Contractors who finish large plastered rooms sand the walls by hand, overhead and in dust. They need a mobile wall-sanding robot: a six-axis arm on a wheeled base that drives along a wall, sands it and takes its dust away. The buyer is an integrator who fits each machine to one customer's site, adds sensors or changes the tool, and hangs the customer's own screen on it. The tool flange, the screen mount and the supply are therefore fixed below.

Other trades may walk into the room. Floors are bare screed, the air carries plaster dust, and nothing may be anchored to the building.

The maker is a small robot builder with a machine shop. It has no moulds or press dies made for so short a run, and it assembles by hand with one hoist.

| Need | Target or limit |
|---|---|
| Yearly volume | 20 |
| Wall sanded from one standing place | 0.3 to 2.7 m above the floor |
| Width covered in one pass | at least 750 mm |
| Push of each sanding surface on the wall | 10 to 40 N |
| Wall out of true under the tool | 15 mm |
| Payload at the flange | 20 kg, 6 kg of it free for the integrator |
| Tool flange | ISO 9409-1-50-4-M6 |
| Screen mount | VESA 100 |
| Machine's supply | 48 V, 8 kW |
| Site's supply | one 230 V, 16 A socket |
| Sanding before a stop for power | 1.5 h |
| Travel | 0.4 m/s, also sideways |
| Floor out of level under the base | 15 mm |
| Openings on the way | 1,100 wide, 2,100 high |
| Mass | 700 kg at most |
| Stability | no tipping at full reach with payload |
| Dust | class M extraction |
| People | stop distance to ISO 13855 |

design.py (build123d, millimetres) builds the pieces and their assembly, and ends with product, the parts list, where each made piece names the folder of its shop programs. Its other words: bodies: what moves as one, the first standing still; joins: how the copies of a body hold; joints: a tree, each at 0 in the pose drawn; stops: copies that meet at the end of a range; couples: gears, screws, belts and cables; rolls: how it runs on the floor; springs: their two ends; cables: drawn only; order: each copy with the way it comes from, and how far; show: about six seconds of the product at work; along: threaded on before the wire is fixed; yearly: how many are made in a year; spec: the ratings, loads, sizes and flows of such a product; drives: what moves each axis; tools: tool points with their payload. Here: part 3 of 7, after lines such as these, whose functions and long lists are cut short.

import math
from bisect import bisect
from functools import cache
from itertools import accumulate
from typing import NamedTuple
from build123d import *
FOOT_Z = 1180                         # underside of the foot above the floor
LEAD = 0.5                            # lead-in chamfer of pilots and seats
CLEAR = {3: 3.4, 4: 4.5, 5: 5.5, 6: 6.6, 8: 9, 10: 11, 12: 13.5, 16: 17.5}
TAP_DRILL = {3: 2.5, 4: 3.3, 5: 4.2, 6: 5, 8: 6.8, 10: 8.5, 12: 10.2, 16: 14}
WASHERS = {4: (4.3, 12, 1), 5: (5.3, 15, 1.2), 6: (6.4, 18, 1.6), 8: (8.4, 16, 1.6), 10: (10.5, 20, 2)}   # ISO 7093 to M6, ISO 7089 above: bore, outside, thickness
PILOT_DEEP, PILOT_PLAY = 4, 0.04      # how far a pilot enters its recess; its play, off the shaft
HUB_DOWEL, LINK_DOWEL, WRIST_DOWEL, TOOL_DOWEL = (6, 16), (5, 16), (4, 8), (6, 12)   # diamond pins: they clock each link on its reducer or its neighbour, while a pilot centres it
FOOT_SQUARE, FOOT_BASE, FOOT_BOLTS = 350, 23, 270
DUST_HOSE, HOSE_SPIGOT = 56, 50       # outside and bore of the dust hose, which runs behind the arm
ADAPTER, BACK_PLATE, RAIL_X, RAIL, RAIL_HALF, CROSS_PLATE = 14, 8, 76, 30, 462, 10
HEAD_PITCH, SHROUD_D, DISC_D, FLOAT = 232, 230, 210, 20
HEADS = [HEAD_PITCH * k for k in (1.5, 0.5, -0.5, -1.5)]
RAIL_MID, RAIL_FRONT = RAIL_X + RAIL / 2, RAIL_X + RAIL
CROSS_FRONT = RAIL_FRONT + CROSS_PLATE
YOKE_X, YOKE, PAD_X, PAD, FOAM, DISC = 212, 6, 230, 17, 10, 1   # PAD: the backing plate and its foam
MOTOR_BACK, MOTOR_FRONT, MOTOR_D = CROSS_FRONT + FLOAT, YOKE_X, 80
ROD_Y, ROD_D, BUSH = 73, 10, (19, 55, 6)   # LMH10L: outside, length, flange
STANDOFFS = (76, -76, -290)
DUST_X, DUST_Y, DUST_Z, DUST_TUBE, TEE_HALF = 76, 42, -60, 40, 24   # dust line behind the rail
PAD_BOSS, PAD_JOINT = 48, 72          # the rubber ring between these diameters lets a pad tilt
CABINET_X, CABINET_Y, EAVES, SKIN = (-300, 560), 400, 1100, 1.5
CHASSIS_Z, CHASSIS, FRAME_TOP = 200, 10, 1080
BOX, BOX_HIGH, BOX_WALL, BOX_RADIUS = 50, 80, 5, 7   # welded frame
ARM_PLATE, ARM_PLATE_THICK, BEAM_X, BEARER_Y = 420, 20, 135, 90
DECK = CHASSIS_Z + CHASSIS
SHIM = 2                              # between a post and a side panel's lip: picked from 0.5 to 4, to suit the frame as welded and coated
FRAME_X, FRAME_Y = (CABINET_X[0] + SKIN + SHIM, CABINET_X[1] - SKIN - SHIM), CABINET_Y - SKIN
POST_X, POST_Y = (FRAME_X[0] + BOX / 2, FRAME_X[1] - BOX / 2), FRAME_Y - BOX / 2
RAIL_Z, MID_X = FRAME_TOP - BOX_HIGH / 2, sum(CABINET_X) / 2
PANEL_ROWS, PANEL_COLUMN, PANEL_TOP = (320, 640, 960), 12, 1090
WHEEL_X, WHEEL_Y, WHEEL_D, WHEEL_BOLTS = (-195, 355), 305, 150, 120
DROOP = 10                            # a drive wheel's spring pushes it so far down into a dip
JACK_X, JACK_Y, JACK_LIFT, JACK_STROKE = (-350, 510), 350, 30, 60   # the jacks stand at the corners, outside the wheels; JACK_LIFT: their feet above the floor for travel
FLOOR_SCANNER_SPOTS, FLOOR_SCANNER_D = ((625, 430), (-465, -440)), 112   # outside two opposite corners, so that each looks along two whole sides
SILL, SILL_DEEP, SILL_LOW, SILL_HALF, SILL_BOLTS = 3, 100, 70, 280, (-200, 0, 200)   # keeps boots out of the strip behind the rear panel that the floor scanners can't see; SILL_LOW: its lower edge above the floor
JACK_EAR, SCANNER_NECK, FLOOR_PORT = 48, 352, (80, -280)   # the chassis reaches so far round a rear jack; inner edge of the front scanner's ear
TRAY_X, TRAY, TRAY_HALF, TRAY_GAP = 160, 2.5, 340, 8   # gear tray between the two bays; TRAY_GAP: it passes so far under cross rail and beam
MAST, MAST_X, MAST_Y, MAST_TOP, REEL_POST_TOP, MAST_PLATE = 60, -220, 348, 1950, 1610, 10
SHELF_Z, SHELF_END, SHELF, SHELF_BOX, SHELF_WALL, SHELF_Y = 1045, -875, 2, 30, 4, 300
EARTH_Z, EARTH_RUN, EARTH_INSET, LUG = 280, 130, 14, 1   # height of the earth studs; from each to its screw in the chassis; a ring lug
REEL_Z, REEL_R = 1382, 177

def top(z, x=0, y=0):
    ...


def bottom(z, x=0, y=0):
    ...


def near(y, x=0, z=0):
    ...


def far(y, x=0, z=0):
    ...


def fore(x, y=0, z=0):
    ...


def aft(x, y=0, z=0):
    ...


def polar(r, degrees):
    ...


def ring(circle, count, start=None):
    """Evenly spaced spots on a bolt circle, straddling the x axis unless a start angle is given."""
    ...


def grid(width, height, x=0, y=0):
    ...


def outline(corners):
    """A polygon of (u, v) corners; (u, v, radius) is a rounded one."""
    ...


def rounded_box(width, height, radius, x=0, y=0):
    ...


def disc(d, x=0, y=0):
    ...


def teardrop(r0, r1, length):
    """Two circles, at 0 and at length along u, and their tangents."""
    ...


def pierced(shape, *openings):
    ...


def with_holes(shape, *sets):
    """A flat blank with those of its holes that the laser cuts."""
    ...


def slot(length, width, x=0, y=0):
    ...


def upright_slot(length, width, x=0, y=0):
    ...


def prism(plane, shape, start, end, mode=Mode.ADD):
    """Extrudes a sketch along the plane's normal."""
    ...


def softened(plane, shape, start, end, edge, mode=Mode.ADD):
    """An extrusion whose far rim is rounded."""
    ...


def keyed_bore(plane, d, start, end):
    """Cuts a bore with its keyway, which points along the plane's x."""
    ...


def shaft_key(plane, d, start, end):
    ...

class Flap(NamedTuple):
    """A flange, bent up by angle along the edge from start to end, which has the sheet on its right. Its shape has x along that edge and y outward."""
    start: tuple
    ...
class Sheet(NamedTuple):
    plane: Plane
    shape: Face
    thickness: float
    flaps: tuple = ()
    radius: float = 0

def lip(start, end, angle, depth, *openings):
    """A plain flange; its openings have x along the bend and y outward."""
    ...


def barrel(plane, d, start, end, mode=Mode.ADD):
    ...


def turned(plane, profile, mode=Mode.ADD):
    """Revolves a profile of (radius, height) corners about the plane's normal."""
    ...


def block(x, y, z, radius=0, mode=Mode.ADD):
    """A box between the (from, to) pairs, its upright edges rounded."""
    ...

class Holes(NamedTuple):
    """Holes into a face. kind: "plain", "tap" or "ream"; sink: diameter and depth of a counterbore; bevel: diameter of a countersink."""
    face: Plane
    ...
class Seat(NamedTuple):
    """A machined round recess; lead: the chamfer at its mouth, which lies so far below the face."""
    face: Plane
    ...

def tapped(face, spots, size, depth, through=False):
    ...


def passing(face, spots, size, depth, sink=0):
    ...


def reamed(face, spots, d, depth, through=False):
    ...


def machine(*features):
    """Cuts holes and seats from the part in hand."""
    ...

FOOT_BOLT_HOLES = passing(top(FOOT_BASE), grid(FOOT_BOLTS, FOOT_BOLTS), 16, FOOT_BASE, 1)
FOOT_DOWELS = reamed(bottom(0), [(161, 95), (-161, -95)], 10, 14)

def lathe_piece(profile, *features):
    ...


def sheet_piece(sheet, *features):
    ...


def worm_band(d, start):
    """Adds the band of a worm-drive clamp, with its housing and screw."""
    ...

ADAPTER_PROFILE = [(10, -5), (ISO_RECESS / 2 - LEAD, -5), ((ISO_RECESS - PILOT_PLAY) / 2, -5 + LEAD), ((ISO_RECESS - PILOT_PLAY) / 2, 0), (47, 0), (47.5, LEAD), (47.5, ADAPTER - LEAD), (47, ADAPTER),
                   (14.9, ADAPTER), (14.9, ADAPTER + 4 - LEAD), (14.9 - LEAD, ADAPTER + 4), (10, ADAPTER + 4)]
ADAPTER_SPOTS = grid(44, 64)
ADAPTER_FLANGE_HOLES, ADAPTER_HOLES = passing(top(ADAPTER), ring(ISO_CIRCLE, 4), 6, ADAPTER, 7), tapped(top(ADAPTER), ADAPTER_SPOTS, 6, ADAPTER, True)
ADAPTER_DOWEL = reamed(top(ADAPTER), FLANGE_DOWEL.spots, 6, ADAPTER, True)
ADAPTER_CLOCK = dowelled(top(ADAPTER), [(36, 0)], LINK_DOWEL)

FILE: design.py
BACK_PLATE_CLOCK = reamed(top(BACK_PLATE), ADAPTER_CLOCK.spots, LINK_DOWEL[0], BACK_PLATE, True)
BACK_FRONT = ADAPTER + BACK_PLATE
DRIVER_AT, TERMINAL_AT = (-37, -170), (-37, 128)
BACK_PLATE_HOLES = passing(top(BACK_PLATE), ADAPTER_SPOTS, 6, BACK_PLATE)
BACK_PLATE_STUDS = passing(bottom(0), [(0, -z) for z in STANDOFFS], 8, BACK_PLATE)
BACK_PLATE_BOXES = [Holes(bottom(0), [(y, -z + k * apart) for k in (1, -1)], 6.6, BACK_PLATE) for (y, z), apart in ((DRIVER_AT, 40), (TERMINAL_AT, 20))]


def from_above(holes):
    """Spots of holes in a sheet's underside, as the laser sees them."""
    return holes._replace(spots=[(u, -v) for u, v in holes.spots])


BACK_SHEET = Sheet(top(0), pierced(with_holes(outline([(-52, 164, 10), (-52, -226, 20), (-26, -270, 20), (-26, -452, 10), (26, -452, 10), (26, -90, 20), (50, -56, 20), (50, 56, 20), (26, 90, 20), (26, 164, 10)]),
                                              BACK_PLATE_HOLES, *map(from_above, (BACK_PLATE_STUDS, *BACK_PLATE_BOXES))),
                                   disc(30), rounded_box(34, 140, 10, -3, -170), rounded_box(30, 120, 10, 0, -376), rounded_box(34, 50, 10, -3, 124)), BACK_PLATE)
STANDOFF = RAIL_X - BACK_FRONT
STANDOFF_PROFILE = [(0, 0), (13.5, 0), (14, LEAD), (14, STANDOFF - LEAD), (13.5, STANDOFF), (0, STANDOFF)]
STANDOFF_HOLES = tapped(bottom(0), [(0, 0)], 8, 16), tapped(top(STANDOFF), [(0, 0)], 6, 18)


def make_adapter():
    return lathe_piece(ADAPTER_PROFILE, ADAPTER_FLANGE_HOLES, ADAPTER_HOLES, ADAPTER_DOWEL, ADAPTER_CLOCK)


def make_back_plate():
    return sheet_piece(BACK_SHEET, BACK_PLATE_CLOCK)


@cache
def make_standoff():
    return lathe_piece(STANDOFF_PROFILE, *STANDOFF_HOLES)


def slotted(size, slots, mouth, wide, deep):
    """Corners of a square aluminium profile with T-slots at these places on each side."""
    half = size / 2
    cut = [(half, -mouth / 2), (half - 2.2, -mouth / 2), (half - 2.2, -wide / 2), (half - deep + wide / 2 - 3, -wide / 2), (half - deep, -3)]
    side = [(half, 1.5 - half), *((u, at + v) for at in slots for u, v in [*cut, *((u, -v) for u, v in cut[::-1])]), (half, half - 1.5)]
    return [(c * u - s * v, s * u + c * v) for c, s in ((1, 0), (0, 1), (-1, 0), (0, -1)) for u, v in side]


RAIL_SECTION, RAIL_BORES = slotted(RAIL, [0], 6.2, 15, 9), [(0, 0)]                 # 30 x 30, slot 6
MAST_SECTION, MAST_BORES = slotted(MAST, [-15, 15], 6.2, 15, 9), grid(30, 30)       # 60 x 60, slot 6
MAST_VOID = [(19, -5), (19, 5), (12, 5), (5, 12), (5, 19), (-5, 19), (-5, 12), (-12, 5), (-19, 5), (-19, -5), (-12, -5), (-5, -12), (-5, -19), (5, -19), (5, -12), (12, -5)]


def profile_piece(corners, bores, voids, start, end, *holes):
    with BuildPart() as profile:
        prism(top(0), pierced(outline(corners), *(disc(TAP_DRILL[8], *p) for p in bores), *map(outline, voids)), start, end)
        machine(*holes)
    return profile.part


def end_threads(face, bores):
    """M8 threads in a profile's own bores."""
    return tapped(face, bores, 8, 22)


CROSS_SPOTS = [(0, 12), (0, -12)]
TEES = [z + DUST_Z for z in HEADS]
RAIL_CROSS_HOLES = passing(aft(-RAIL / 2), [(0, z + v) for z in (*HEADS, 0) for _, v in CROSS_SPOTS], 6, RAIL)
RAIL_STUD_HOLES, RAIL_TEE_HOLES = passing(fore(RAIL / 2), [(0, z) for z in STANDOFFS], 6, RAIL), passing(near(-RAIL / 2), [(0, z) for z in TEES], 5, RAIL)
RAIL_ENDS = end_threads(top(RAIL_HALF), RAIL_BORES), end_threads(bottom(-RAIL_HALF), RAIL_BORES)


def make_tool_rail():
    return profile_piece(RAIL_SECTION, RAIL_BORES, [], -RAIL_HALF, RAIL_HALF, RAIL_CROSS_HOLES, RAIL_STUD_HOLES, RAIL_TEE_HOLES, *RAIL_ENDS)


END_PLATE = 5
TOP_GUARD = Sheet(top(0), pierced(outline([(-24, -22, 6), (60, -22, 20), (114, -40, 8), (114, 22, 8), (-24, 22, 6)]), disc(CLEAR[8]), slot(56, 16, 66, -2)), END_PLATE)
BOTTOM_GUARD = Sheet(top(0), pierced(rounded_box(190, 96, 14, 20), disc(CLEAR[8]), rounded_box(60, 60, 8, 68), rounded_box(34, 60, 8, -42)), END_PLATE)
BUSH_SPOTS = [(side * ROD_Y, v) for side in (1, -1) for v in (14.5, -14.5)]
CROSS_SHEET = Sheet(top(0), pierced(rounded_box(2 * ROD_Y + 32, 42, 8), *(rounded_box(34, 18, 6, x) for x in (34, -34)), *(disc(BUSH[0] - 3, x) for x in (ROD_Y, -ROD_Y))), CROSS_PLATE)
CROSS_SEATS = [Seat(top(CROSS_PLATE, x), BUSH[0] + 0.02, CROSS_PLATE, LEAD) for x in (ROD_Y, -ROD_Y)]
CROSS_HOLES = tapped(top(CROSS_PLATE), CROSS_SPOTS, 6, CROSS_PLATE, True), tapped(top(CROSS_PLATE), BUSH_SPOTS, 4, CROSS_PLATE, True)
SENSOR_Y = -96
SENSOR_ARM_HOLES = passing(bottom(0), [(SENSOR_Y + u, 0) for u in (13, -13)], 5, CROSS_PLATE)
SENSOR_ARM = Sheet(top(0), pierced(rounded_box(142, 38, 8, -52), slot(50, 16, -44)), CROSS_PLATE)


def make_top_guard():
    return sheet_piece(TOP_GUARD)


def make_bottom_guard():
    return sheet_piece(BOTTOM_GUARD)


@cache
def make_cross_plate():
    return sheet_piece(CROSS_SHEET, *CROSS_SEATS, *CROSS_HOLES)


def make_sensor_arm():
    return sheet_piece(SENSOR_ARM, CROSS_HOLES[0], SENSOR_ARM_HOLES)


SENSOR_HOLES = tapped(bottom(0), [(13, 0), (-13, 0)], 5, 8)


def make_wall_sensor():
    with BuildPart() as sensor:
        softened(top(0), rounded_box(46, 54, 5), 0, 98, 3)
        for v in (12, -12):
            barrel(top(98, 0, v), 20, -2, 0, Mode.SUBTRACT)
        machine(SENSOR_HOLES)
    return sensor.part


def box_holes(apart):
    return tapped(bottom(0), [(0, apart), (0, -apart)], 6, 9)


def make_spindle_driver():
    with BuildPart() as driver:
        block((-18, 18), (-62, 62), (0, 48), 3)
        for z in range(6, 44, 8):
            block((-19, -12), (-62, 62), (z, z + 4), mode=Mode.SUBTRACT)
        machine(box_holes(40))
    return driver.part


def make_tool_socket():
    with BuildPart() as socket:
        softened(top(0), rounded_box(34, 76, 6), 0, 42, 5)
        barrel(near(-38, 0, 22), 24, 0, 22)   # the lead comes in from below, out of its loop
        machine(box_holes(20))
    return socket.part


# ================================================================ Sanding head: z from the flange's face toward the wall, x across the row
BUSH_HOLES = passing(top(BUSH[2]), [(0, 14.5), (0, -14.5)], 4, BUSH[2])
BUSH_BACK, BUSH_FRONT = CROSS_FRONT + BUSH[2] - BUSH[1], CROSS_FRONT + BUSH[2]
ROD = YOKE_X - BUSH_BACK
ROD_PROFILE = [(0, 0), (ROD_D / 2 - LEAD, 0), (ROD_D / 2, LEAD), (ROD_D / 2, ROD - LEAD), (ROD_D / 2 - LEAD, ROD), (0, ROD)]
ROD_HOLES = tapped(bottom(0), [(0, 0)], 5, 12), tapped(top(ROD), [(0, 0)], 5, 12)
SPRING = dict(wire=1.2, outer=14, active_coils=20, free_length=106, fitted_length=YOKE_X - BUSH_FRONT, ends="closed")   # 0.5 N/mm: a head presses with 16 to 36 N
MOTOR_SPOTS, MOTOR_PILOT = ring(62, 4), 40
SPINDLE_START, SPINDLE_FLANGE, SPINDLE_END = MOTOR_FRONT + 4, PAD_X - 5, PAD_X + 2   # a keyed hub on the gear motor's shaft
MOTOR_SHAFT_END = SPINDLE_END - 0.5
KEEPER_HOLE = tapped(top(MOTOR_SHAFT_END), [(0, 0)], 4, 10)   # its screw, set with thread locker, draws the hub against the shaft's shoulder; the key takes the torque
HEAD_MOTOR_HOLES = tapped(top(MOTOR_FRONT), MOTOR_SPOTS, 5, 10)
SPINDLE = [(5, SPINDLE_START + LEAD), (5 + LEAD, SPINDLE_START), (10 - LEAD, SPINDLE_START), (10, SPINDLE_START + LEAD), (10, SPINDLE_FLANGE), (PAD_BOSS / 2, SPINDLE_FLANGE),
           (PAD_BOSS / 2, PAD_X), (8.9, PAD_X), (8.9, SPINDLE_END), (5, SPINDLE_END)]
PAD_SPOTS = ring(34, 3, 90)
SPINDLE_HOLES = tapped(top(PAD_X), PAD_SPOTS, 5, PAD_X - SPINDLE_FLANGE, True)
PAD_HOLES = passing(top(PAD_X + 5), PAD_SPOTS, 5, 5)
YOKE_FRONT = YOKE_X + YOKE
YOKE_HOLES = passing(top(YOKE_FRONT), MOTOR_SPOTS, 5, YOKE), passing(top(YOKE_FRONT), [(ROD_Y, 0), (-ROD_Y, 0)], 5, YOKE)
SHROUD_SPOTS = grid(96, 24)
YOKE_TAPS = tapped(top(YOKE_FRONT), SHROUD_SPOTS, 4, YOKE, True)
YOKE_SHEET = Sheet(top(YOKE_X), pierced(outline([(ROD_Y + 11, -10, 8), (ROD_Y + 11, 10, 8), (26, 33, 20), (-26, 33, 20), (-ROD_Y - 11, 10, 8), (-ROD_Y - 11, -10, 8), (-26, -33, 20), (26, -33, 20)]), disc(MOTOR_PILOT + 0.3)), YOKE)
SHROUD_WALL, SHROUD_R, RIM_X = 2.5, SHROUD_D / 2 - 4, 238
SHROUD_HOLES = passing(top(YOKE_FRONT + SHROUD_WALL), SHROUD_SPOTS, 4, SHROUD_WALL)
SPIGOT_D, SPIGOT_END = 28, DUST_X + DUST_TUBE / 2 + FLOAT + 1


@cache
def make_linear_bush():
    with BuildPart() as bush:
        barrel(top(0), BUSH[0], BUSH[2] - BUSH[1], 0)
        prism(top(0), Rot(0, 0, 90) * slot(40, 25), 0, BUSH[2])
        barrel(top(0), ROD_D + 0.04, -BUSH[1], BUSH[2], Mode.SUBTRACT)
        machine(BUSH_HOLES)
    return bush.part


@cache
def make_guide_rod():
    return lathe_piece(ROD_PROFILE, *ROD_HOLES)


@cache
def make_spring():
    with BuildPart() as spring:
        prism(top(0), pierced(disc(SPRING["outer"]), disc(SPRING["outer"] - 2 * SPRING["wire"])), 0, SPRING["fitted_length"])
    return spring.part


@cache
def make_washer(size):
    bore, outside, thick = WASHERS[size]
    return lathe_piece([(bore / 2, 0), (outside / 2, 0), (outside / 2, thick), (bore / 2, thick)])


@cache
def make_head_motor():
    with BuildPart() as motor:
        turned(top(0), [(0, MOTOR_BACK), (24, MOTOR_BACK, 2), (MOTOR_D / 2, MOTOR_BACK + 10, 8), (MOTOR_D / 2, MOTOR_FRONT), ((MOTOR_PILOT - PILOT_PLAY) / 2, MOTOR_FRONT), ((MOTOR_PILOT - PILOT_PLAY) / 2, MOTOR_FRONT + 2),
                        (7.05, MOTOR_FRONT + 2), (7.05, MOTOR_FRONT - 16), (24.5, MOTOR_FRONT - 16), (24.5, MOTOR_BACK + 14), (0, MOTOR_BACK + 14)])
        for u, v in ring(MOTOR_D + 2, 16):
            barrel(top(0, u, v), 7, MOTOR_BACK, MOTOR_FRONT - 16, Mode.SUBTRACT)   # cooling flutes
        machine(HEAD_MOTOR_HOLES)
    return motor.part


@cache
def make_head_rotor():
    with BuildPart() as rotor:
        turned(top(0), [(0, MOTOR_BACK + 14.2), (24, MOTOR_BACK + 14.2), (24, MOTOR_FRONT - 16.2), (7, MOTOR_FRONT - 16.2), (7, SPINDLE_START), (4.99, SPINDLE_START), (4.99, MOTOR_SHAFT_END), (0, MOTOR_SHAFT_END)])
        shaft_key(top(0), 10, SPINDLE_START + 1, MOTOR_SHAFT_END - 2)
        machine(KEEPER_HOLE)
    return rotor.part


@cache
def make_spindle():
    with BuildPart() as spindle:
        turned(top(0), SPINDLE)
        keyed_bore(top(0), 10, SPINDLE_START, SPINDLE_END)
        machine(SPINDLE_HOLES)
    return spindle.part


@cache
def make_yoke():
    return sheet_piece(YOKE_SHEET, *YOKE_HOLES, YOKE_TAPS)

@cache
def make_shroud():
    inner, port = SHROUD_R - SHROUD_WALL, top(0, DUST_Y, DUST_Z)
    with BuildPart() as shroud:
        turned(top(0), [(22, YOKE_FRONT), (SHROUD_R, YOKE_FRONT, 8), (SHROUD_R, RIM_X), (inner, RIM_X), (inner, YOKE_FRONT + SHROUD_WALL, 5.5), (22, YOKE_FRONT + SHROUD_WALL)])
        for angle in (50, 90, 130, 230, 270):
            prism(Plane((0, 0, 0), (*polar(1, angle), 0), (*polar(1, angle - 90), 0)), outline([(48, YOKE_FRONT + 1), (48, YOKE_FRONT - 8), (56, YOKE_FRONT - 8), (102, YOKE_FRONT + 1)]), -1.5, 1.5)   # ribs
        turned(port, [(0, SPIGOT_END), (SPIGOT_D / 2 - 1, SPIGOT_END), (SPIGOT_D / 2, SPIGOT_END + 2), (SPIGOT_D / 2, YOKE_FRONT - 30), (19, YOKE_FRONT - 22), (19, YOKE_FRONT + 1), (0, YOKE_FRONT + 1)])
        turned(port, [(0, SPIGOT_END), (12, SPIGOT_END), (12, YOKE_FRONT - 28), (16.5, YOKE_FRONT - 20), (16.5, PAD_X), (0, PAD_X)], Mode.SUBTRACT)
        machine(SHROUD_HOLES, *(Holes(top(YOKE_FRONT + SHROUD_WALL), h.spots, 10.5, SHROUD_WALL) for h in YOKE_HOLES))
    return shroud.part


@cache
def make_brush_skirt():
    """A black holder ring and its bristles, which end level with the disc."""
    inner, end = SHROUD_R + 0.05, PAD_X + PAD + DISC
    return lathe_piece([(inner, YOKE_FRONT + 8), (SHROUD_D / 2, YOKE_FRONT + 8, 2), (SHROUD_D / 2, RIM_X + 2), (SHROUD_D / 2 - 1.5, RIM_X + 2), (SHROUD_D / 2 - 0.5, end), (SHROUD_R - 1, end), (SHROUD_R - 1, RIM_X), (inner, RIM_X)])


def dust_holes(face, deep):
    return Holes(face, [*ring(100, 6), *ring(164, 10)], 13, deep)


def pad_layer(inside, outside, start, end, *holes):
    return lathe_piece([(inside / 2, start), (outside / 2, start), (outside / 2, end), (inside / 2, end)], *holes)


@cache
def make_pad_boss():
    return pad_layer(18, PAD_BOSS, PAD_X, PAD_X + 5, PAD_HOLES)


@cache
def make_pad_joint():
    """Bonded to boss and pad. It tilts at about 12 N m a radian, so that the lightest push of 16 N lays the pad flat on a wall that is 2 degrees off; 5 degrees are free in the shroud."""
    return pad_layer(PAD_BOSS, PAD_JOINT, PAD_X, PAD_X + 5)


@cache
def make_pad():
    face = PAD_X + PAD - FOAM
    return lathe_piece([(PAD_JOINT / 2, PAD_X), (DISC_D / 2 - 5, PAD_X), (DISC_D / 2, PAD_X + 5), (DISC_D / 2, face), (PAD_JOINT / 2, face)], dust_holes(top(face), PAD - FOAM))


@cache
def make_pad_foam():
    return pad_layer(PAD_JOINT, DISC_D, PAD_X + PAD - FOAM, PAD_X + PAD, dust_holes(top(PAD_X + PAD), FOAM))


@cache
def make_sanding_disc():
    return pad_layer(PAD_JOINT, DISC_D, PAD_X + PAD, PAD_X + PAD + DISC, dust_holes(top(PAD_X + PAD + DISC), DISC))


# ================================================================ Dust line: a shroud's spigot slides in its tee as the head floats.
TEE_SOCKET, TEE_BRANCH, DUST_WALL, INSERT = 12, 56, 1.5, (6, 8)
DUST_INLET_HALF, DUST_INLET_END, CUFF = 40, 72, 36   # the hose comes in at the middle, so that no pipe carries more than two heads' air: 20 l/s a head is 19 and 37 m/s in the pipes
PIPE_STOP = 2                         # thickness of the ledges in the inlet that the pipes butt against
DUST_PIPE, SHORT_PIPE = HEAD_PITCH - 2 * (TEE_HALF - TEE_SOCKET), HEAD_PITCH / 2 - TEE_HALF - DUST_INLET_HALF + 2 * TEE_SOCKET


@cache
def make_dust_tee():
    with BuildPart() as tee:
        barrel(top(0), DUST_TUBE + 6, -TEE_HALF, TEE_HALF)
        barrel(fore(0), SPIGOT_D + 6, 0, TEE_BRANCH)
        block((RAIL_MID - DUST_X - 12, RAIL_MID - DUST_X + 12), (RAIL / 2 - DUST_Y, 0), (-11, 11), 2)
        barrel(top(0), DUST_TUBE - 4, -TEE_HALF, TEE_HALF, Mode.SUBTRACT)
        for side in (1, -1):
            barrel(top(0), DUST_TUBE + 0.2, side * (TEE_HALF - TEE_SOCKET), side * TEE_HALF, Mode.SUBTRACT)
        barrel(fore(0), DUST_TUBE - 8, 0, 17, Mode.SUBTRACT)
        barrel(fore(0), SPIGOT_D + 0.8, 17, TEE_BRANCH, Mode.SUBTRACT)
        machine(Seat(near(RAIL / 2 - DUST_Y, RAIL_MID - DUST_X), INSERT[0], INSERT[1] + 3.5))
    return tee.part


@cache
def make_insert(outside, length):
    return lathe_piece([(outside / 2 - 0.5, 0), (outside / 2, 0), (outside / 2, -length), (outside / 2 - 0.5, -length)])


def pipe_piece(length):
    with BuildPart() as pipe:
        prism(top(0), pierced(disc(DUST_TUBE), disc(DUST_TUBE - 2 * DUST_WALL)), 0, length)
    return pipe.part


@cache
def make_dust_pipe():
    return pipe_piece(DUST_PIPE)


@cache
def make_short_pipe():
    return pipe_piece(SHORT_PIPE)


def make_dust_inlet():
    r, wide, socket = DUST_TUBE / 2, HOSE_SPIGOT / 2 + 1, DUST_INLET_HALF - TEE_SOCKET
    bore = [(wide - 3, socket - 5), (r - 2, socket - PIPE_STOP), (r - 2, socket), (r + 0.1, socket), (r + 0.1, DUST_INLET_HALF), (0, DUST_INLET_HALF)]
    with BuildPart() as inlet:
        turned(top(0), [(0, -DUST_INLET_HALF), (r + 3, -DUST_INLET_HALF), (r + 3, -socket - 2), (wide, 1 - socket), (wide, socket - 1), (r + 3, socket + 2), (r + 3, DUST_INLET_HALF), (0, DUST_INLET_HALF)])
        barrel(far(0), HOSE_SPIGOT, 0, DUST_INLET_END)
        turned(top(0), [*((u, -z) for u, z in bore[::-1]), *bore], Mode.SUBTRACT)
        barrel(far(0), HOSE_SPIGOT - 5, 0, DUST_INLET_END, Mode.SUBTRACT)
    return inlet.part


@cache
def make_hose_cuff():
    """Screwed onto the hose's end and clamped on a spigot, whose tip lies at z = 0."""
    r, hose = HOSE_SPIGOT / 2, DUST_HOSE / 2
    with BuildPart() as cuff:
        turned(top(0), [(r, -CUFF), (r + 3, -CUFF), (r + 3, -4), (hose + 3, 0), (hose + 3, 24), (hose, 24), (hose, 2), (r - 2, 2), (r - 2, 0), (r, 0)])
        worm_band(HOSE_SPIGOT + 5.6, 6 - CUFF)
    return cuff.part


@cache
def make_dust_cap():
    r = DUST_TUBE / 2
    return lathe_piece([(0, -2), (r + 3, -2), (r + 3, 0), (r, 0), (r, 10 - LEAD), (r - LEAD, 10), (r - 2, 10), (r - 2, 0), (0, 0)])


# ================================================================ Welded frame.
class Tube(NamedTuple):
    """A length of box section along the plane's normal: w along its x, h along its y."""
    plane: Plane
    w: float
    h: float
    wall: float
    start: float
    end: float


def tube_piece(tube, *holes):
    with BuildPart() as piece:
        prism(tube.plane, pierced(rounded_box(tube.w, tube.h, BOX_RADIUS), rounded_box(tube.w - 2 * tube.wall, tube.h - 2 * tube.wall, BOX_RADIUS - tube.wall)), tube.start, tube.end)
        machine(*holes)
    return piece.part


ACROSS = Plane((0, 0, 0), (0, 0, 1), (0, 1, 0))
LONG_HALF, CROSS_HALF = (POST_X[1] - POST_X[0] - BOX) / 2, POST_Y - BOX / 2
POST = Tube(top(0), BOX, BOX, BOX_WALL, DECK, FRAME_TOP)
POST_HOLES = tapped(fore(BOX / 2), [(side * PANEL_COLUMN, z) for side in (1, -1) for z in PANEL_ROWS], 5, BOX_WALL, True)
LONG_RAIL = Tube(fore(0), BOX, BOX_HIGH, BOX_WALL, -LONG_HALF, LONG_HALF)
RAIL_SLEEVE = 14                      # welded in where a mast's bolt passes, so that it doesn't crush the box
LONG_RAIL_HOLES = Holes(bottom(-BOX_HIGH / 2), [(MAST_X + u - MID_X, MAST_Y + 15 - POST_Y) for u in (15, -15)], RAIL_SLEEVE + 0.25, BOX_HIGH)
CROSS_RAIL = Tube(ACROSS, BOX_HIGH, BOX, BOX_WALL, -CROSS_HALF, CROSS_HALF)
TRAY_BOLTS = (-220, 0, 220)
BEAM_HOLES = tapped(bottom(-BOX_HIGH / 2), [(0, y) for y in TRAY_BOLTS], 5, BOX_WALL, True)
BEARER = Tube(fore(0), BOX, BOX_HIGH, BOX_WALL, -BEAM_X - 20, BEAM_X + 20)
SHELF_BOLTS = (-380, -600, -840)
SHELF_ARM = Tube(fore(0), SHELF_BOX, SHELF_BOX, SHELF_WALL, SHELF_END + 8, FRAME_X[0])
SHELF_ARM_HOLES = tapped(top(SHELF_BOX / 2), [(x, 0) for x in SHELF_BOLTS], 4, SHELF_WALL, True)


@cache
def make_post():
    return tube_piece(POST, POST_HOLES)


@cache
def make_long_rail():
    return tube_piece(LONG_RAIL, LONG_RAIL_HOLES)


@cache
def make_rail_sleeve():
    with BuildPart() as sleeve:
        prism(top(0), pierced(disc(RAIL_SLEEVE), disc(CLEAR[8])), 0, BOX_HIGH)
    return sleeve.part


@cache
def make_cross_rail():
    return tube_piece(CROSS_RAIL)


@cache
def make_beam():
    return tube_piece(CROSS_RAIL, BEAM_HOLES)


@cache
def make_bearer():
    return tube_piece(BEARER)


@cache
def make_shelf_arm():
    return tube_piece(SHELF_ARM, SHELF_ARM_HOLES)


DRIVE_SPOTS, CASTOR_SPOTS = [(WHEEL_X[1], -WHEEL_Y), (WHEEL_X[0], WHEEL_Y)], [(WHEEL_X[1], WHEEL_Y), (WHEEL_X[0], -WHEEL_Y)]
BATTERY_X, BATTERY_FEET, EXTRACTOR_X, EXTRACTOR_FEET = 370, grid(240, 470), -75, grid(270, 360)
INVERTER_AT, INVERTER_SIZE, INVERTER_FEET = (335, 320), (300, 120, 440), [(160, 0), (-160, 0)]
SIDE_PANELS = [Pos(MID_X, 0) * Rot(0, 0, turn) * near(-FRAME_Y).location for turn in (0, 180)]
FRONT, REAR, GEAR_TRAY = fore(FRAME_X[1]).location, aft(FRAME_X[0]).location, fore(TRAY_X).location
STUD_SPOTS = dict(tray=(60, EARTH_Z), side=(150, EARTH_Z), front=(-170, EARTH_Z), rear=(-200, EARTH_Z))
EARTHS = [GEAR_TRAY * Pos(*STUD_SPOTS["tray"], TRAY), *(place * Pos(*STUD_SPOTS[name]) * Rot(0, 180, 0) for name, place in zip(("side", "side", "front", "rear"), (*SIDE_PANELS, FRONT, REAR)))]   # z inward, y up
EARTH_FEET = [place * Pos(EARTH_RUN, DECK - EARTH_Z, EARTH_INSET) * Rot(-90, 0, 0) * Rot(0, 0, 90) for place in EARTHS]
JACK_SPOTS, JACK_BOLTS, FLOOR_SCANNER_BOLTS = [(x, side * JACK_Y) for side in (-1, 1) for x in JACK_X], (66, 70), 80
GROMMET, GROMMET_BORE = 44, 36
REAR_EAR = (JACK_X[0] - JACK_EAR, JACK_Y - JACK_EAR)   # its end and its inner edge


def chassis_outline():
    """The frame's footprint, with ears for the rear jacks and the two floor scanners; an ear roofs its scanner."""
    ((front, far_y), (rear, near_y)), roof, clear = FLOOR_SCANNER_SPOTS, FLOOR_SCANNER_D / 2 + 6, CABINET_X[1] + 4   # clear of the far panel
    return outline([(FRAME_X[1], -FRAME_Y, BOX_RADIUS), (FRAME_X[1], SCANNER_NECK, 4), (front + roof, SCANNER_NECK, 50), (front + roof, far_y + roof, 50), (clear, far_y + roof, 40), (clear, FRAME_Y, 4),
                    (REAR_EAR[0], FRAME_Y, 12), (*REAR_EAR, 12), (FRAME_X[0], REAR_EAR[1], 4), (FRAME_X[0], -REAR_EAR[1], 4), (REAR_EAR[0], -REAR_EAR[1], 20),
                    (rear - roof, -FRAME_Y, 30), (rear - roof, near_y - roof, 50), (rear + roof, near_y - roof, 40), (rear + roof, -FRAME_Y, 6)])


CHASSIS_SHEET = Sheet(top(0), pierced(chassis_outline(), *(disc(96, *p) for p in DRIVE_SPOTS), disc(GROMMET, *FLOOR_PORT)), CHASSIS)
FLOOR_SCANNER_SCREWS = passing(top(CHASSIS), [(x + u, y + v) for x, y in FLOOR_SCANNER_SPOTS for u, v in ring(FLOOR_SCANNER_BOLTS, 4, 0)], 5, CHASSIS)
SILL_X = (CABINET_X[0] - SILL_DEEP + 2 * SILL, FRAME_X[0] + 21)   # its inner edge stays clear of the wheels' mounts
SILL_HOLES = passing(bottom(0), [(FRAME_X[0] + 11, y) for y in SILL_BOLTS], 5, SILL)
SILL_SHEET = Sheet(top(0), with_holes(outline([(SILL_X[0], -SILL_HALF), (SILL_X[1], -SILL_HALF, 4), (SILL_X[1], SILL_HALF, 4), (SILL_X[0], SILL_HALF)]), from_above(SILL_HOLES)), SILL,
                   (lip((SILL_X[0], -SILL_HALF), (SILL_X[0], SILL_HALF), -90, CHASSIS_Z - 2 * SILL - SILL_LOW),), SILL)
CHASSIS_HOLES = (tapped(top(CHASSIS), [p for x, y in DRIVE_SPOTS + CASTOR_SPOTS for p in grid(WHEEL_BOLTS, WHEEL_BOLTS, x, y)] + [p for x, y in JACK_SPOTS for p in grid(*JACK_BOLTS, x, y)], 8, CHASSIS, True),
                 tapped(top(CHASSIS), [(BATTERY_X + u, v) for u, v in BATTERY_FEET] + [(EXTRACTOR_X + u, v) for u, v in EXTRACTOR_FEET]
                        + [(INVERTER_AT[0] + u, INVERTER_AT[1] + v) for u, v in INVERTER_FEET], 8, CHASSIS, True),
                 tapped(top(CHASSIS), [(BEAM_X, y) for y in TRAY_BOLTS] + [(place.position.X, place.position.Y) for place in EARTH_FEET] + from_above(SILL_HOLES).spots, 5, CHASSIS, True), FLOOR_SCANNER_SCREWS)
ROOF_SPOTS = [*grid(376, 300), *grid(300, 376), *ring(376, 4, 0)]
ARM_SHEET = Sheet(top(-ARM_PLATE_THICK), pierced(rounded_box(ARM_PLATE, ARM_PLATE, 12), disc(100)), ARM_PLATE_THICK)
ARM_SHEET_HOLES = (tapped(top(0), FOOT_BOLT_HOLES.spots, 16, ARM_PLATE_THICK, True), reamed(top(0), [(u, -v) for u, v in FOOT_DOWELS.spots], 10, 12), tapped(top(0), ROOF_SPOTS, 5, 10))
MAST_SHEET_HOLES = passing(bottom(0), MAST_BORES, 8, MAST_PLATE)
MAST_SHEET = Sheet(top(0), with_holes(rounded_box(MAST + 8, MAST + 8, 6), MAST_SHEET_HOLES), MAST_PLATE)


def make_chassis_plate():
    return sheet_piece(CHASSIS_SHEET, *CHASSIS_HOLES)


def make_arm_plate():
    return sheet_piece(ARM_SHEET, *ARM_SHEET_HOLES)


@cache
def make_mast_plate():
    return sheet_piece(MAST_SHEET)


# ================================================================ Panels, roof, gear tray and shelf
SIDE_HALF, SIDE_REACH = (CABINET_X[1] - CABINET_X[0]) / 2 - 2 * SKIN, BOX / 2 - PANEL_COLUMN - SKIN
PANEL_SLOT, PANEL_LIP, PANEL_DROP = (10, 6), 20, 30   # the slots lie level and take up 2 of the frame's width each way; a panel drops so far to leave the roof's lip
OVER_EAR = DECK + PANEL_DROP + 5      # where a panel's corner begins above an ear of the chassis


def side_sheet(right, left):
    """A side panel whose lips reach down to these heights."""
    return Sheet(top(0), pierced(outline([(-SIDE_HALF, CHASSIS_Z), (SIDE_HALF, CHASSIS_Z), (SIDE_HALF, PANEL_TOP), (-SIDE_HALF, PANEL_TOP)]), disc(5, *STUD_SPOTS["side"])), SKIN,
                 (lip((SIDE_HALF, PANEL_TOP), (SIDE_HALF, right), -90, PANEL_LIP, *(upright_slot(*PANEL_SLOT, PANEL_TOP - z, SIDE_REACH) for z in PANEL_ROWS)),
                  lip((-SIDE_HALF, left), (-SIDE_HALF, PANEL_TOP), -90, PANEL_LIP, *(upright_slot(*PANEL_SLOT, z - left, SIDE_REACH) for z in PANEL_ROWS))), SKIN)


def shim_sheet():
    """A comb, about its middle screw: it slides in over the screws while they are slack."""
    spine, tip, half, rows = SIDE_REACH - PANEL_LIP, 6, PANEL_SLOT[1] / 2, [z - PANEL_ROWS[1] for z in PANEL_ROWS]
    gaps = [corner for z in rows for corner in ((tip, z - half), (-half, z - half, 2), (-half, z + half, 2), (tip, z + half))]
    return Sheet(top(0), outline([(spine, rows[0] - 30, 2), (tip, rows[0] - 30, 2), *gaps, (tip, rows[-1] + 30, 2), (spine, rows[-1] + 30, 2)]), SHIM)


SIDE_SHEET, FAR_BLANK = side_sheet(CHASSIS_Z, OVER_EAR), side_sheet(OVER_EAR, OVER_EAR)
END_HALF, END_TOP = POST_Y + 0.5, RAIL_Z - BOX_HIGH / 2 - 2
END_SPOTS = [(side * (POST_Y - PANEL_COLUMN), z) for side in (1, -1) for z in PANEL_ROWS]
LEAD_Y = dict(power=20, signal=-40, desk=-160)   # where leads pass the shelf and the rear panel
REAR_Z, HOSE_BOX_Y, HOSE_BOX_Z = 860, -275, 250
GLAND_AT, GLAND_THREAD, GLAND_HIGH = (-HOSE_BOX_Y, HOSE_BOX_Z - 8), 20, 24   # anchors the tool's lead
HOSE_BOX_SPOTS = grid(112, 50)
REAR_TAPS = passing(bottom(0), [(-HOSE_BOX_Y + u, -HOSE_BOX_Z - v) for u, v in HOSE_BOX_SPOTS], 5, SKIN)
FRONT_STOP, FAR_STOP, FAR_ISOLATOR, FAR_RELEASE, SWITCH_HOLE = (0, 920), (MID_X + 170, 940), (MID_X - 440, 920), (MID_X + 20, 930), 22.3
FAR_MODE, FAR_RECEIVER = (FAR_STOP[0], 850), (FAR_RELEASE[0], 750)
RELEASE_HOLES, RECEIVER_HOLES = tapped(bottom(0), grid(150, 40), 4, 10), tapped(bottom(0), grid(90, 50), 4, 10)
RELEASE_SCREWS, RECEIVER_SCREWS = (passing(bottom(0), [(x + u, v - z) for u, v in holes.spots], 4, SKIN) for (x, z), holes in ((FAR_RELEASE, RELEASE_HOLES), (FAR_RECEIVER, RECEIVER_HOLES)))
FAN, FAN_DEEP, FAN_SPOTS, EXIT_SPOTS = 120, 38, [(MID_X - 245, 760), (MID_X - 405, 760)], [(-260, 620), (260, 620)]   # filtered air goes in on the far side and out at the rear
FILTER, FILTER_DEEP, FILTER_MAT = 150, 28, 10
FAN_HOLES, FILTER_HOLES = passing(bottom(-FAN_DEEP), grid(105, 105), 4, FAN_DEEP), tapped(bottom(0), grid(105, 105), 4, 11)
FAN_SCREWS, EXIT_SCREWS = (passing(bottom(0), [(x + u, v - z) for x, z in spots for u, v in FILTER_HOLES.spots], 4, SKIN) for spots in (FAN_SPOTS, EXIT_SPOTS))
BIN, BIN_Z, EXHAUST_D, EXHAUST_Z = (300, 264), 146, 84, 500   # the bin's front; its middle and the extractor's exhaust above the deck


def grille(d, x, y):
    """Slots, too narrow for a finger, that fill a circle."""
    rows = int(d / 2 - 8) // 12
    return [slot(round(2 * math.sqrt(d * d / 4 - v * v)) - 6, 8, x, y + v) for v in range(-12 * rows, 12 * rows + 1, 12)]


def end_blank(high, *foot):
    """An end panel with its slots; foot: the corners of its lower edge, from left to right."""
    return pierced(outline([*foot, (END_HALF, high, 2), (-END_HALF, high, 2)]), *(slot(*PANEL_SLOT, *p) for p in END_SPOTS))


def notch(edge, high, low=CHASSIS_Z):
    """The lower right corner of an end panel, cut round an ear of the chassis."""
    return [(edge - 5, low, 2), (edge - 5, high, 2), (END_HALF, high, 2)]


FRONT_NOTCH, REAR_NOTCH = notch(SCANNER_NECK, OVER_EAR), notch(REAR_EAR[1], DECK + 2, CHASSIS_Z + 2)   # the rear panel ends clear of the sill
FAR_SHEET = FAR_BLANK._replace(shape=pierced(with_holes(FAR_BLANK.shape, *map(from_above, (FAN_SCREWS, RELEASE_SCREWS, RECEIVER_SCREWS))), *(s for p in FAN_SPOTS for s in grille(FAN - 6, *p)),
                                             *(disc(SWITCH_HOLE, *p) for p in (FAR_STOP, FAR_ISOLATOR, FAR_RELEASE, FAR_MODE, FAR_RECEIVER))))
FRONT_SHEET = Sheet(top(0), pierced(end_blank(PANEL_TOP, (-END_HALF, CHASSIS_Z, 2), *FRONT_NOTCH), disc(SWITCH_HOLE, *FRONT_STOP), disc(5, *STUD_SPOTS["front"])), SKIN)
REAR_SHEET = Sheet(top(0), pierced(with_holes(end_blank(END_TOP, *((-u, v, r) for u, v, r in REAR_NOTCH[::-1]), *REAR_NOTCH), from_above(REAR_TAPS), from_above(EXIT_SCREWS)),
                                   *(s for p in EXIT_SPOTS for s in grille(FAN - 6, *p)), *grille(EXHAUST_D - 6, 0, DECK + EXHAUST_Z), rounded_box(BIN[0] + 4, BIN[1] + 4, 4, 0, DECK + BIN_Z),
                                   *(disc(GROMMET, -y, REAR_Z) for y in LEAD_Y.values()), disc(GLAND_THREAD + 0.5, *GLAND_AT), disc(5, *STUD_SPOTS["rear"])), SKIN)
ROOF_HALF, ROOF_RADIUS, ROOF_LIP, ROOF_GAP = ARM_PLATE / 2, 2, 20, 2
ROOF_REACH = (CABINET_X[1] + ROOF_GAP, CABINET_Y + ROOF_GAP, ROOF_GAP - CABINET_X[0], CABINET_Y + ROOF_GAP)   # to the inside of the lips: front, far, rear, near
ROOF_HOLES = passing(top(SKIN), ROOF_SPOTS, 5, SKIN)
ROOF_PORT, ROOF_PORT_D = (ROOF_HALF - 40, 80), DUST_HOSE + 8   # where the dust hose passes the far slope


def roof_sheet(k):
    """One of the four slopes, toward +x: its flange on the arm plate, the slope, and the lip over the panel."""
    run, left, right = (ROOF_REACH[(k + turn) % 4] - ROOF_RADIUS - ROOF_HALF for turn in (0, 1, -1))
    drop, half, inner = FOOT_Z - EAVES, ROOF_HALF - 0.2, FOOT_SQUARE / 2 + 2
    angle, length = math.degrees(math.atan2(drop, run)), math.hypot(run, drop)
    slope = outline([(0, 0), (2 * half, 0), (2 * half + right, length), (-left, length)])
    if k % 2:   # the masts pass through
        along, out = half + (MAST_X if k == 1 else -MAST_X), (MAST_Y - ROOF_HALF - ROOF_RADIUS * drop / length) * length / run
        slope = pierced(slope, rounded_box(MAST + 4, (MAST + 5) * length / run, 2, along, out))
    if k == 1:
        slope = pierced(slope, disc(ROOF_PORT_D, *ROOF_PORT))
    flange = with_holes(outline([(inner, 0.2 - inner), (ROOF_HALF, -half), (ROOF_HALF, half), (inner, inner - 0.2)]), ROOF_HOLES._replace(spots=[p for p in ROOF_SPOTS if p[0] > inner]))
    return Sheet(top(0), flange, SKIN, (Flap((ROOF_HALF, half), (ROOF_HALF, -half), -angle, slope, (lip((-left, length), (2 * half + right, length), angle - 90, ROOF_LIP),)),), ROOF_RADIUS)


BEAM_Z = RAIL_Z - BOX_HIGH / 2        # underside of the beam
TRAY_SPAN, TRAY_REACH = (DECK + 2 * TRAY, BEAM_Z - TRAY_GAP), TRAY_X - TRAY - BEAM_X
TRAY_SLOT, ANGLE_HALF, ANGLE_Z = (14, CLEAR[5]), 250, BEAM_Z - 24   # a loose angle holds the tray's top: its slots lie across, the tray's upright, and both take up 4 each way
UNITS = {"Large drive": ((85, 170, 180), [(-280, 860), (-185, 860), (-90, 860)]), "Small drive": ((50, 170, 160), [(-10, 860), (50, 860), (110, 860)]), "Controller": ((120, 170, 100), [(230, 860)]),
         "DC contactor": ((46, 90, 80), [(-312, 570)]), "Fuse block": ((54, 85, 70), [(-258, 570)]), "Supply": ((60, 130, 120), [(-25, 570)]), "Contactor": ((50, 90, 90), [(40, 570)]),
         "Safety relay": ((90, 100, 115), [(115, 570)]), "Breaker": ((90, 85, 70), [(210, 570)]), "Bus hub": ((90, 60, 70), [(-270, 695)]),
         "Branch breaker": ((108, 85, 70), [(66, 698)]), "Extractor contactor": ((36, 85, 70), [(146, 698)])}   # size and places on the tray
BOARD, BOARD_AT, BOARD_SPOTS, BOARD_LIFT = (150, 80), (-150, 570), [*grid(140, 70), (0, 35), (0, -35)], 7.5
BOARD_PLUGS = dict(supply=(-55, 30), commands=(35, 30), brakes=(-35, -30), safety=(0, 25), release=(10.5, 5))
TRAY_PORTS = [(-120, 710), (-40, 710), (200, 710), (-300, 440)]


def unit_holes(size):
    return passing(top(2), [(0, size[1] / 2 + 8), (0, -size[1] / 2 - 8)], 5, 2)


TRAY_HOLES = (Holes(top(TRAY), [(y + u, z + v) for size, places in UNITS.values() for y, z in places for u, v in unit_holes(size).spots], 6.4, TRAY),
              Holes(top(TRAY), [(BOARD_AT[0] + u, BOARD_AT[1] + v) for u, v in BOARD_SPOTS], 4.2, TRAY), Holes(top(TRAY), [STUD_SPOTS["tray"]], 5, TRAY))   # for self-clinching nuts, standoffs and the stud
TRAY_SHEET = Sheet(top(0), pierced(outline([(-TRAY_HALF, TRAY_SPAN[0]), (TRAY_HALF, TRAY_SPAN[0]), (TRAY_HALF, TRAY_SPAN[1], 4), (-TRAY_HALF, TRAY_SPAN[1], 4)]),
                                   *(disc(GROMMET, *p) for p in TRAY_PORTS), *(upright_slot(*TRAY_SLOT, y, ANGLE_Z) for y in TRAY_BOLTS)), TRAY,
                   (lip((TRAY_HALF, TRAY_SPAN[0]), (-TRAY_HALF, TRAY_SPAN[0]), -90, 38, *(disc(CLEAR[5], TRAY_HALF + y, TRAY_REACH) for y in TRAY_BOLTS)),), TRAY)
ANGLE_HOLES, ANGLE_BEND = Holes(top(TRAY), [(y, ANGLE_Z) for y in TRAY_BOLTS], TRAY_HOLES[0].d, TRAY), BEAM_Z - 2 * TRAY
ANGLE_SHEET = Sheet(top(0), outline([(-ANGLE_HALF, ANGLE_Z - 12, 2), (ANGLE_HALF, ANGLE_Z - 12, 2), (ANGLE_HALF, ANGLE_BEND), (-ANGLE_HALF, ANGLE_BEND)]), TRAY,
                    (lip((-ANGLE_HALF, ANGLE_BEND), (ANGLE_HALF, ANGLE_BEND), -90, 32, *(slot(*TRAY_SLOT, ANGLE_HALF + y, TRAY_REACH - TRAY) for y in TRAY_BOLTS)),), TRAY)
SHELF_X, SHELF_HALF, SHELF_LEAD_X, SHELF_RAIL_BOLTS = (SHELF_END + 2 * SHELF, CABINET_X[0] - 4), CABINET_Y - 6, -390, (-200, 200)
SHELF_HOLES = passing(top(SHELF), [(x, y) for x in SHELF_BOLTS for y in (SHELF_Y, -SHELF_Y)], 4, SHELF)
MONITOR_AT, MONITOR_HOLES = (-732, -160), tapped(bottom(0), [(64, 80), (64, -80)], 4, 9)   # screwed down, or it would topple on a ramp
SHELF_MONITOR_HOLES = passing(bottom(0), [(MONITOR_AT[0] + u, v - MONITOR_AT[1]) for u, v in MONITOR_HOLES.spots], 4, SHELF)
SHELF_SHEET = Sheet(top(0), pierced(with_holes(outline([(SHELF_X[0], 4 - SHELF_HALF), (SHELF_X[0] + 4, 4 - SHELF_HALF), (SHELF_X[0] + 4, -SHELF_HALF), (SHELF_X[1], -SHELF_HALF), (SHELF_X[1], SHELF_HALF),
                                                         (SHELF_X[0] + 4, SHELF_HALF), (SHELF_X[0] + 4, SHELF_HALF - 4), (SHELF_X[0], SHELF_HALF - 4)]), SHELF_HOLES, from_above(SHELF_MONITOR_HOLES)),
                                    *(disc(GROMMET, SHELF_LEAD_X, y) for y in LEAD_Y.values())), SHELF,
                    (lip((SHELF_X[0] + 4, SHELF_HALF), (SHELF_X[1], SHELF_HALF), -90, 28), lip((SHELF_X[1], -SHELF_HALF), (SHELF_X[0] + 4, -SHELF_HALF), -90, 28),
                     lip((SHELF_X[0], 4 - SHELF_HALF), (SHELF_X[0], SHELF_HALF - 4), -90, 28, *(disc(CLEAR[6], SHELF_HALF - 4 + y, 15) for y in SHELF_RAIL_BOLTS))), SHELF)
SHELF_RAIL_Z = SHELF_Z - 2 * SHELF


def make_side_panel():
    return sheet_piece(SIDE_SHEET)


def make_far_panel():
    return sheet_piece(FAR_SHEET)


@cache
def make_panel_shim():
    return sheet_piece(shim_sheet())


def make_front_panel():
    return sheet_piece(FRONT_SHEET)


def make_rear_panel():
    return sheet_piece(REAR_SHEET)


def make_front_roof():
    return sheet_piece(roof_sheet(0))


def make_far_roof():
    return sheet_piece(roof_sheet(1))


def make_rear_roof():
    return sheet_piece(roof_sheet(2))


def make_near_roof():
    return sheet_piece(roof_sheet(3))


def make_gear_tray():
    return sheet_piece(TRAY_SHEET, *TRAY_HOLES)


def make_tray_angle():
    return sheet_piece(ANGLE_SHEET, ANGLE_HOLES)


def make_shelf():
    return sheet_piece(SHELF_SHEET)


def make_sill():
    return sheet_piece(SILL_SHEET)


def make_brake_board():
    """Bare board: six brake channels, each with a switch transistor, a freewheel diode and a lamp, on a rail that the safety relay feeds."""
    return sheet_piece(Sheet(top(0), pierced(rounded_box(*BOARD, 3), *(disc(3.2, *p) for p in BOARD_SPOTS)), 1.6))


@cache
def make_board_standoff():
    return lathe_piece([(1.5, 0), (2.1, 0), (2.1, TRAY + BOARD_LIFT), (1.5, TRAY + BOARD_LIFT)])


@cache
def make_clinch_nut():
    return lathe_piece([(2.5, -0.9), (3.2, -0.9), (3.2, 0), (4.35, 0), (4.35, 2), (2.5, 2)])


@cache
def make_earth_stud():
    return lathe_piece([(0, 0), (2.5, 0), (2.5, 11.4), (1.9, 12), (0, 12)])


@cache
def make_lug():
    with BuildPart() as lug:
        prism(top(0), pierced(Rot(0, 0, 90) * teardrop(5, 2.4, 12), disc(5.3)), 0, LUG)
        barrel(far(0, 0, 2.7), 5.2, 10, 20)
    return lug.part


@cache
def make_grommet(sheet, hole=GROMMET, bore=GROMMET_BORE):
    r = hole / 2
    return lathe_piece([(bore / 2, -2.5, 1), (r + 1.5, -2.5, 1), (r + 1.5, 0), (r, 0), (r, sheet), (r + 3, sheet), (r + 3, sheet + 2.5, 1), (bore / 2, sheet + 2.5, 1)])


# ================================================================ Mast, reel post and shelf rail
MAST_Z, CLIP_X, HOSE_Z, CLIP_Z, SCREEN_BOLTS = FRAME_TOP + MAST_PLATE, MAST_X + 15, 1270, 1334, (1432, 1592)
MAST_ENDS = end_threads(bottom(MAST_Z), MAST_BORES), end_threads(top(MAST_TOP), MAST_BORES)
MAST_CLIP_HOLE = passing(near(-MAST / 2), [(15, CLIP_Z)], 6, MAST)
MAST_SCREEN_HOLES = passing(aft(-MAST / 2), [(15, z) for z in SCREEN_BOLTS], 6, MAST)
BRACKET_Z = 1698
MAST_BRACKET_HOLES = passing(near(-MAST / 2), [(-15, BRACKET_Z + 28), (15, BRACKET_Z - 28)], 6, MAST)
REEL_POST_HOLES = passing(far(MAST / 2), [(15, 50 - REEL_Z), (-15, -50 - REEL_Z)], 6, MAST)
SHELF_RAIL_HOLES = passing(aft(-MAST / 2), [(15, y) for y in SHELF_RAIL_BOLTS], 6, MAST)
SCANNER_PLATE_HOLES = passing(top(5), MAST_BORES, 8, 5), passing(bottom(0), grid(84, 84), 5, 5)
SCANNER_SHEET = Sheet(top(0), with_holes(rounded_box(104, 104, 8), *SCANNER_PLATE_HOLES), 5)
SCANNER_HOLES = tapped(bottom(0), SCANNER_PLATE_HOLES[1].spots, 5, 9)
BRACKET_SHEET = Sheet(top(0), pierced(rounded_box(MAST + 4, 94, 4), disc(CLEAR[6], -15, 28), disc(CLEAR[6], 15, -28)), 3)


def make_mast():
    return profile_piece(MAST_SECTION, MAST_BORES, [MAST_VOID], MAST_Z, MAST_TOP, *MAST_ENDS, MAST_CLIP_HOLE, MAST_SCREEN_HOLES, MAST_BRACKET_HOLES)


def make_reel_post():
    return profile_piece(MAST_SECTION, MAST_BORES, [MAST_VOID], MAST_Z, REEL_POST_TOP, MAST_ENDS[0], REEL_POST_HOLES)


def make_shelf_rail():
    return profile_piece(MAST_SECTION, MAST_BORES, [MAST_VOID], -CABINET_Y, CABINET_Y, SHELF_RAIL_HOLES)


def make_scanner_plate():
    return sheet_piece(SCANNER_SHEET)


def make_mast_bracket():
    return sheet_piece(BRACKET_SHEET)


@cache
def make_end_cap():
    with BuildPart() as cap:
        softened(top(0), rounded_box(MAST, MAST, 3), 0, 4, 1.5)
        for u, v in MAST_BORES:
            barrel(top(0, u, v), TAP_DRILL[8] + 0.08, 0, -9)
            barrel(top(0, u, v), 4, 4, -9, Mode.SUBTRACT)   # the pegs are hollow
    return cap.part


def make_scanner():
    with BuildPart() as scanner:
        softened(top(0), rounded_box(100, 100, 8), 0, 46, 4)
        turned(top(0), [(0, 46), (36, 46), (42, 84), (42, 92, 4), (0, 92)])
        block((-25, 25), (-25, 25), (0, 9), 4, Mode.SUBTRACT)
        machine(SCANNER_HOLES)
    return scanner.part


# ================================================================ Wheels and what the cabinet holds, all bought.
WHEEL_PLATE, AXLE_Z, TRAIL = 12, WHEEL_D / 2, 40
WHEEL_HOLES = passing(bottom(CHASSIS_Z - WHEEL_PLATE), grid(WHEEL_BOLTS, WHEEL_BOLTS), 8, WHEEL_PLATE)


TOWER_TOP, PLUNGER_TOP, WHEEL_SPRING = 335, 250, 79


def swivel_head(d):
    """Adds the housing in which a fork turns."""
    barrel(top(0), d, 170, CHASSIS_Z - WHEEL_PLATE)
    turned(top(0), [(0, 170), (30.05, 170), (30.05, 177.9), (40.05, 177.9), (40.05, 186.1), (0, 186.1)], Mode.SUBTRACT)


@cache
def make_wheel_mount(driven):
    with BuildPart() as mount:
        prism(top(0), rounded_box(156, 156, 12), CHASSIS_Z - WHEEL_PLATE, CHASSIS_Z)
        if driven:
            softened(top(0), disc(90), CHASSIS_Z, TOWER_TOP, 6)   # guide of the sprung head
            prism(top(0), outline(ring(76.1, 8)), CHASSIS_Z - WHEEL_PLATE, PLUNGER_TOP - 10 - DROOP, Mode.SUBTRACT)
            barrel(top(0), 82.1, PLUNGER_TOP - 10 - DROOP, PLUNGER_TOP + WHEEL_SPRING, Mode.SUBTRACT)
        else:
            swivel_head(104)
        machine(WHEEL_HOLES)
    return mount.part


@cache
def make_drive_head():
    """Holds the steering gear motor. On a level floor it bears on its mount; over a dip its spring keeps the wheel down."""
    with BuildPart() as head:
        swivel_head(136)
        prism(top(0), outline(ring(76, 8)), CHASSIS_Z - WHEEL_PLATE, PLUNGER_TOP - 10)
        barrel(top(0), 82, PLUNGER_TOP - 10, PLUNGER_TOP)
    return head.part


@cache
def make_wheel_spring():
    with BuildPart() as spring:
        prism(top(0), pierced(disc(64), disc(50)), 0, WHEEL_SPRING)
    return spring.part


JACK_HOLES = passing(bottom(CHASSIS_Z - WHEEL_PLATE), grid(*JACK_BOLTS), 8, WHEEL_PLATE)
JACK_PISTON, JACK_MOTOR_Z, JACK_MOTOR_END = 172, 140, 130


@cache
def make_jack():
    """A worm-driven screw jack under the chassis; its motor points inboard, along +y."""
    with BuildPart() as jack:
        prism(top(0), rounded_box(86, 94, 10), CHASSIS_Z - WHEEL_PLATE, CHASSIS_Z)
        barrel(top(0), 64, 70, CHASSIS_Z - WHEEL_PLATE)
        softened(far(0, 0, JACK_MOTOR_Z), disc(50), 0, JACK_MOTOR_END, 5)
        barrel(top(0), 36.1, 70, JACK_PISTON, Mode.SUBTRACT)
        barrel(top(0), 44.1, JACK_PISTON - JACK_STROKE, JACK_PISTON + 10, Mode.SUBTRACT)
        machine(JACK_HOLES)
    return jack.part


@cache
def make_jack_foot():
    return lathe_piece([(0, JACK_LIFT), (36, JACK_LIFT, 2), (36, JACK_LIFT + 8), (18, JACK_LIFT + 14), (18, JACK_PISTON), (22, JACK_PISTON), (22, JACK_PISTON + 10), (0, JACK_PISTON + 10)])


FLOOR_SCANNER_HOLES, FLOOR_SCANNER_PLUG = tapped(bottom(0), ring(FLOOR_SCANNER_BOLTS, 4), 5, 8), 40


@cache
def make_floor_scanner():
    """Hangs under its ear, z downward, and looks along x. Its window scans 105 above the floor, for legs."""
    r = FLOOR_SCANNER_D / 2
    with BuildPart() as scanner:
        softened(top(0), outline([(r, r, r - 1), (-r, r, 40), (-r, -r, 40), (r, -r, r - 1)]), 0, 76, 4)
        turned(top(0), [(0, 76), (40, 76), (50, 126), (50, 135, 4), (0, 135)])
        machine(FLOOR_SCANNER_HOLES)
    return scanner.part


@cache
def make_wheel_fork(trail):
    with BuildPart() as fork:
        turned(top(0), [(0, 158), (54, 158), (54, 169.8), (30, 169.8), (30, 178), (40, 178), (40, 186), (0, 186)])
        for side in (1, -1):
            prism(near(0), outline([(-38, 160), (38, 160), (22 - trail, AXLE_Z - 22, 18), (-22 - trail, AXLE_Z - 22, 18)]), side * 29, side * 37)
        barrel(near(0, -trail, AXLE_Z), 24, -30, 30)
    return fork.part


@cache
def make_wheel(hub):
    return lathe_piece([(12.05, -28.8), (hub / 2, -28.8), (hub / 2, -25), (WHEEL_D / 2, -25, 8), (WHEEL_D / 2, 25, 8), (hub / 2, 25), (hub / 2, 28.8), (12.05, 28.8)])


BATTERY_HOLES, EXTRACTOR_HOLES, INVERTER_HOLES = (passing(top(4), feet, 8, 4) for feet in (BATTERY_FEET, EXTRACTOR_FEET, INVERTER_FEET))
BATTERY_HIGH, EXTRACTOR_HIGH, EXTRACTOR_INLET, EXTRACTOR_SPIGOT = 280, 560, (36, 122), 480
BIN_FRONT, BIN_BACK = FRAME_X[0] - EXTRACTOR_X, 144

def make_battery():
    with BuildPart() as battery:
        block((-155, 155), (-218, 218), (0, BATTERY_HIGH), 8)
        for x in (120, -120):
            block((x - 20, x + 20), (-250, 250), (0, 4), 6)
        for y in (-150, -90):
            barrel(top(BATTERY_HIGH, 90, y), 26, 0, 16)   # terminals
        machine(BATTERY_HOLES)
    return battery.part


def make_inverter():
    length, width, high = INVERTER_SIZE
    with BuildPart() as inverter:
        prism(top(0), rounded_box(length + 40, width, 6), 0, 4)
        softened(top(0), rounded_box(length, width, 8), 4, high, 5)
        for z in (*range(40, 120, 16), *range(320, 400, 16)):
            prism(far(width / 2, 0, z), rounded_box(220, 6, 0), 0, -8, Mode.SUBTRACT)   # its fan's slots
        machine(INVERTER_HOLES)
    return inverter.part
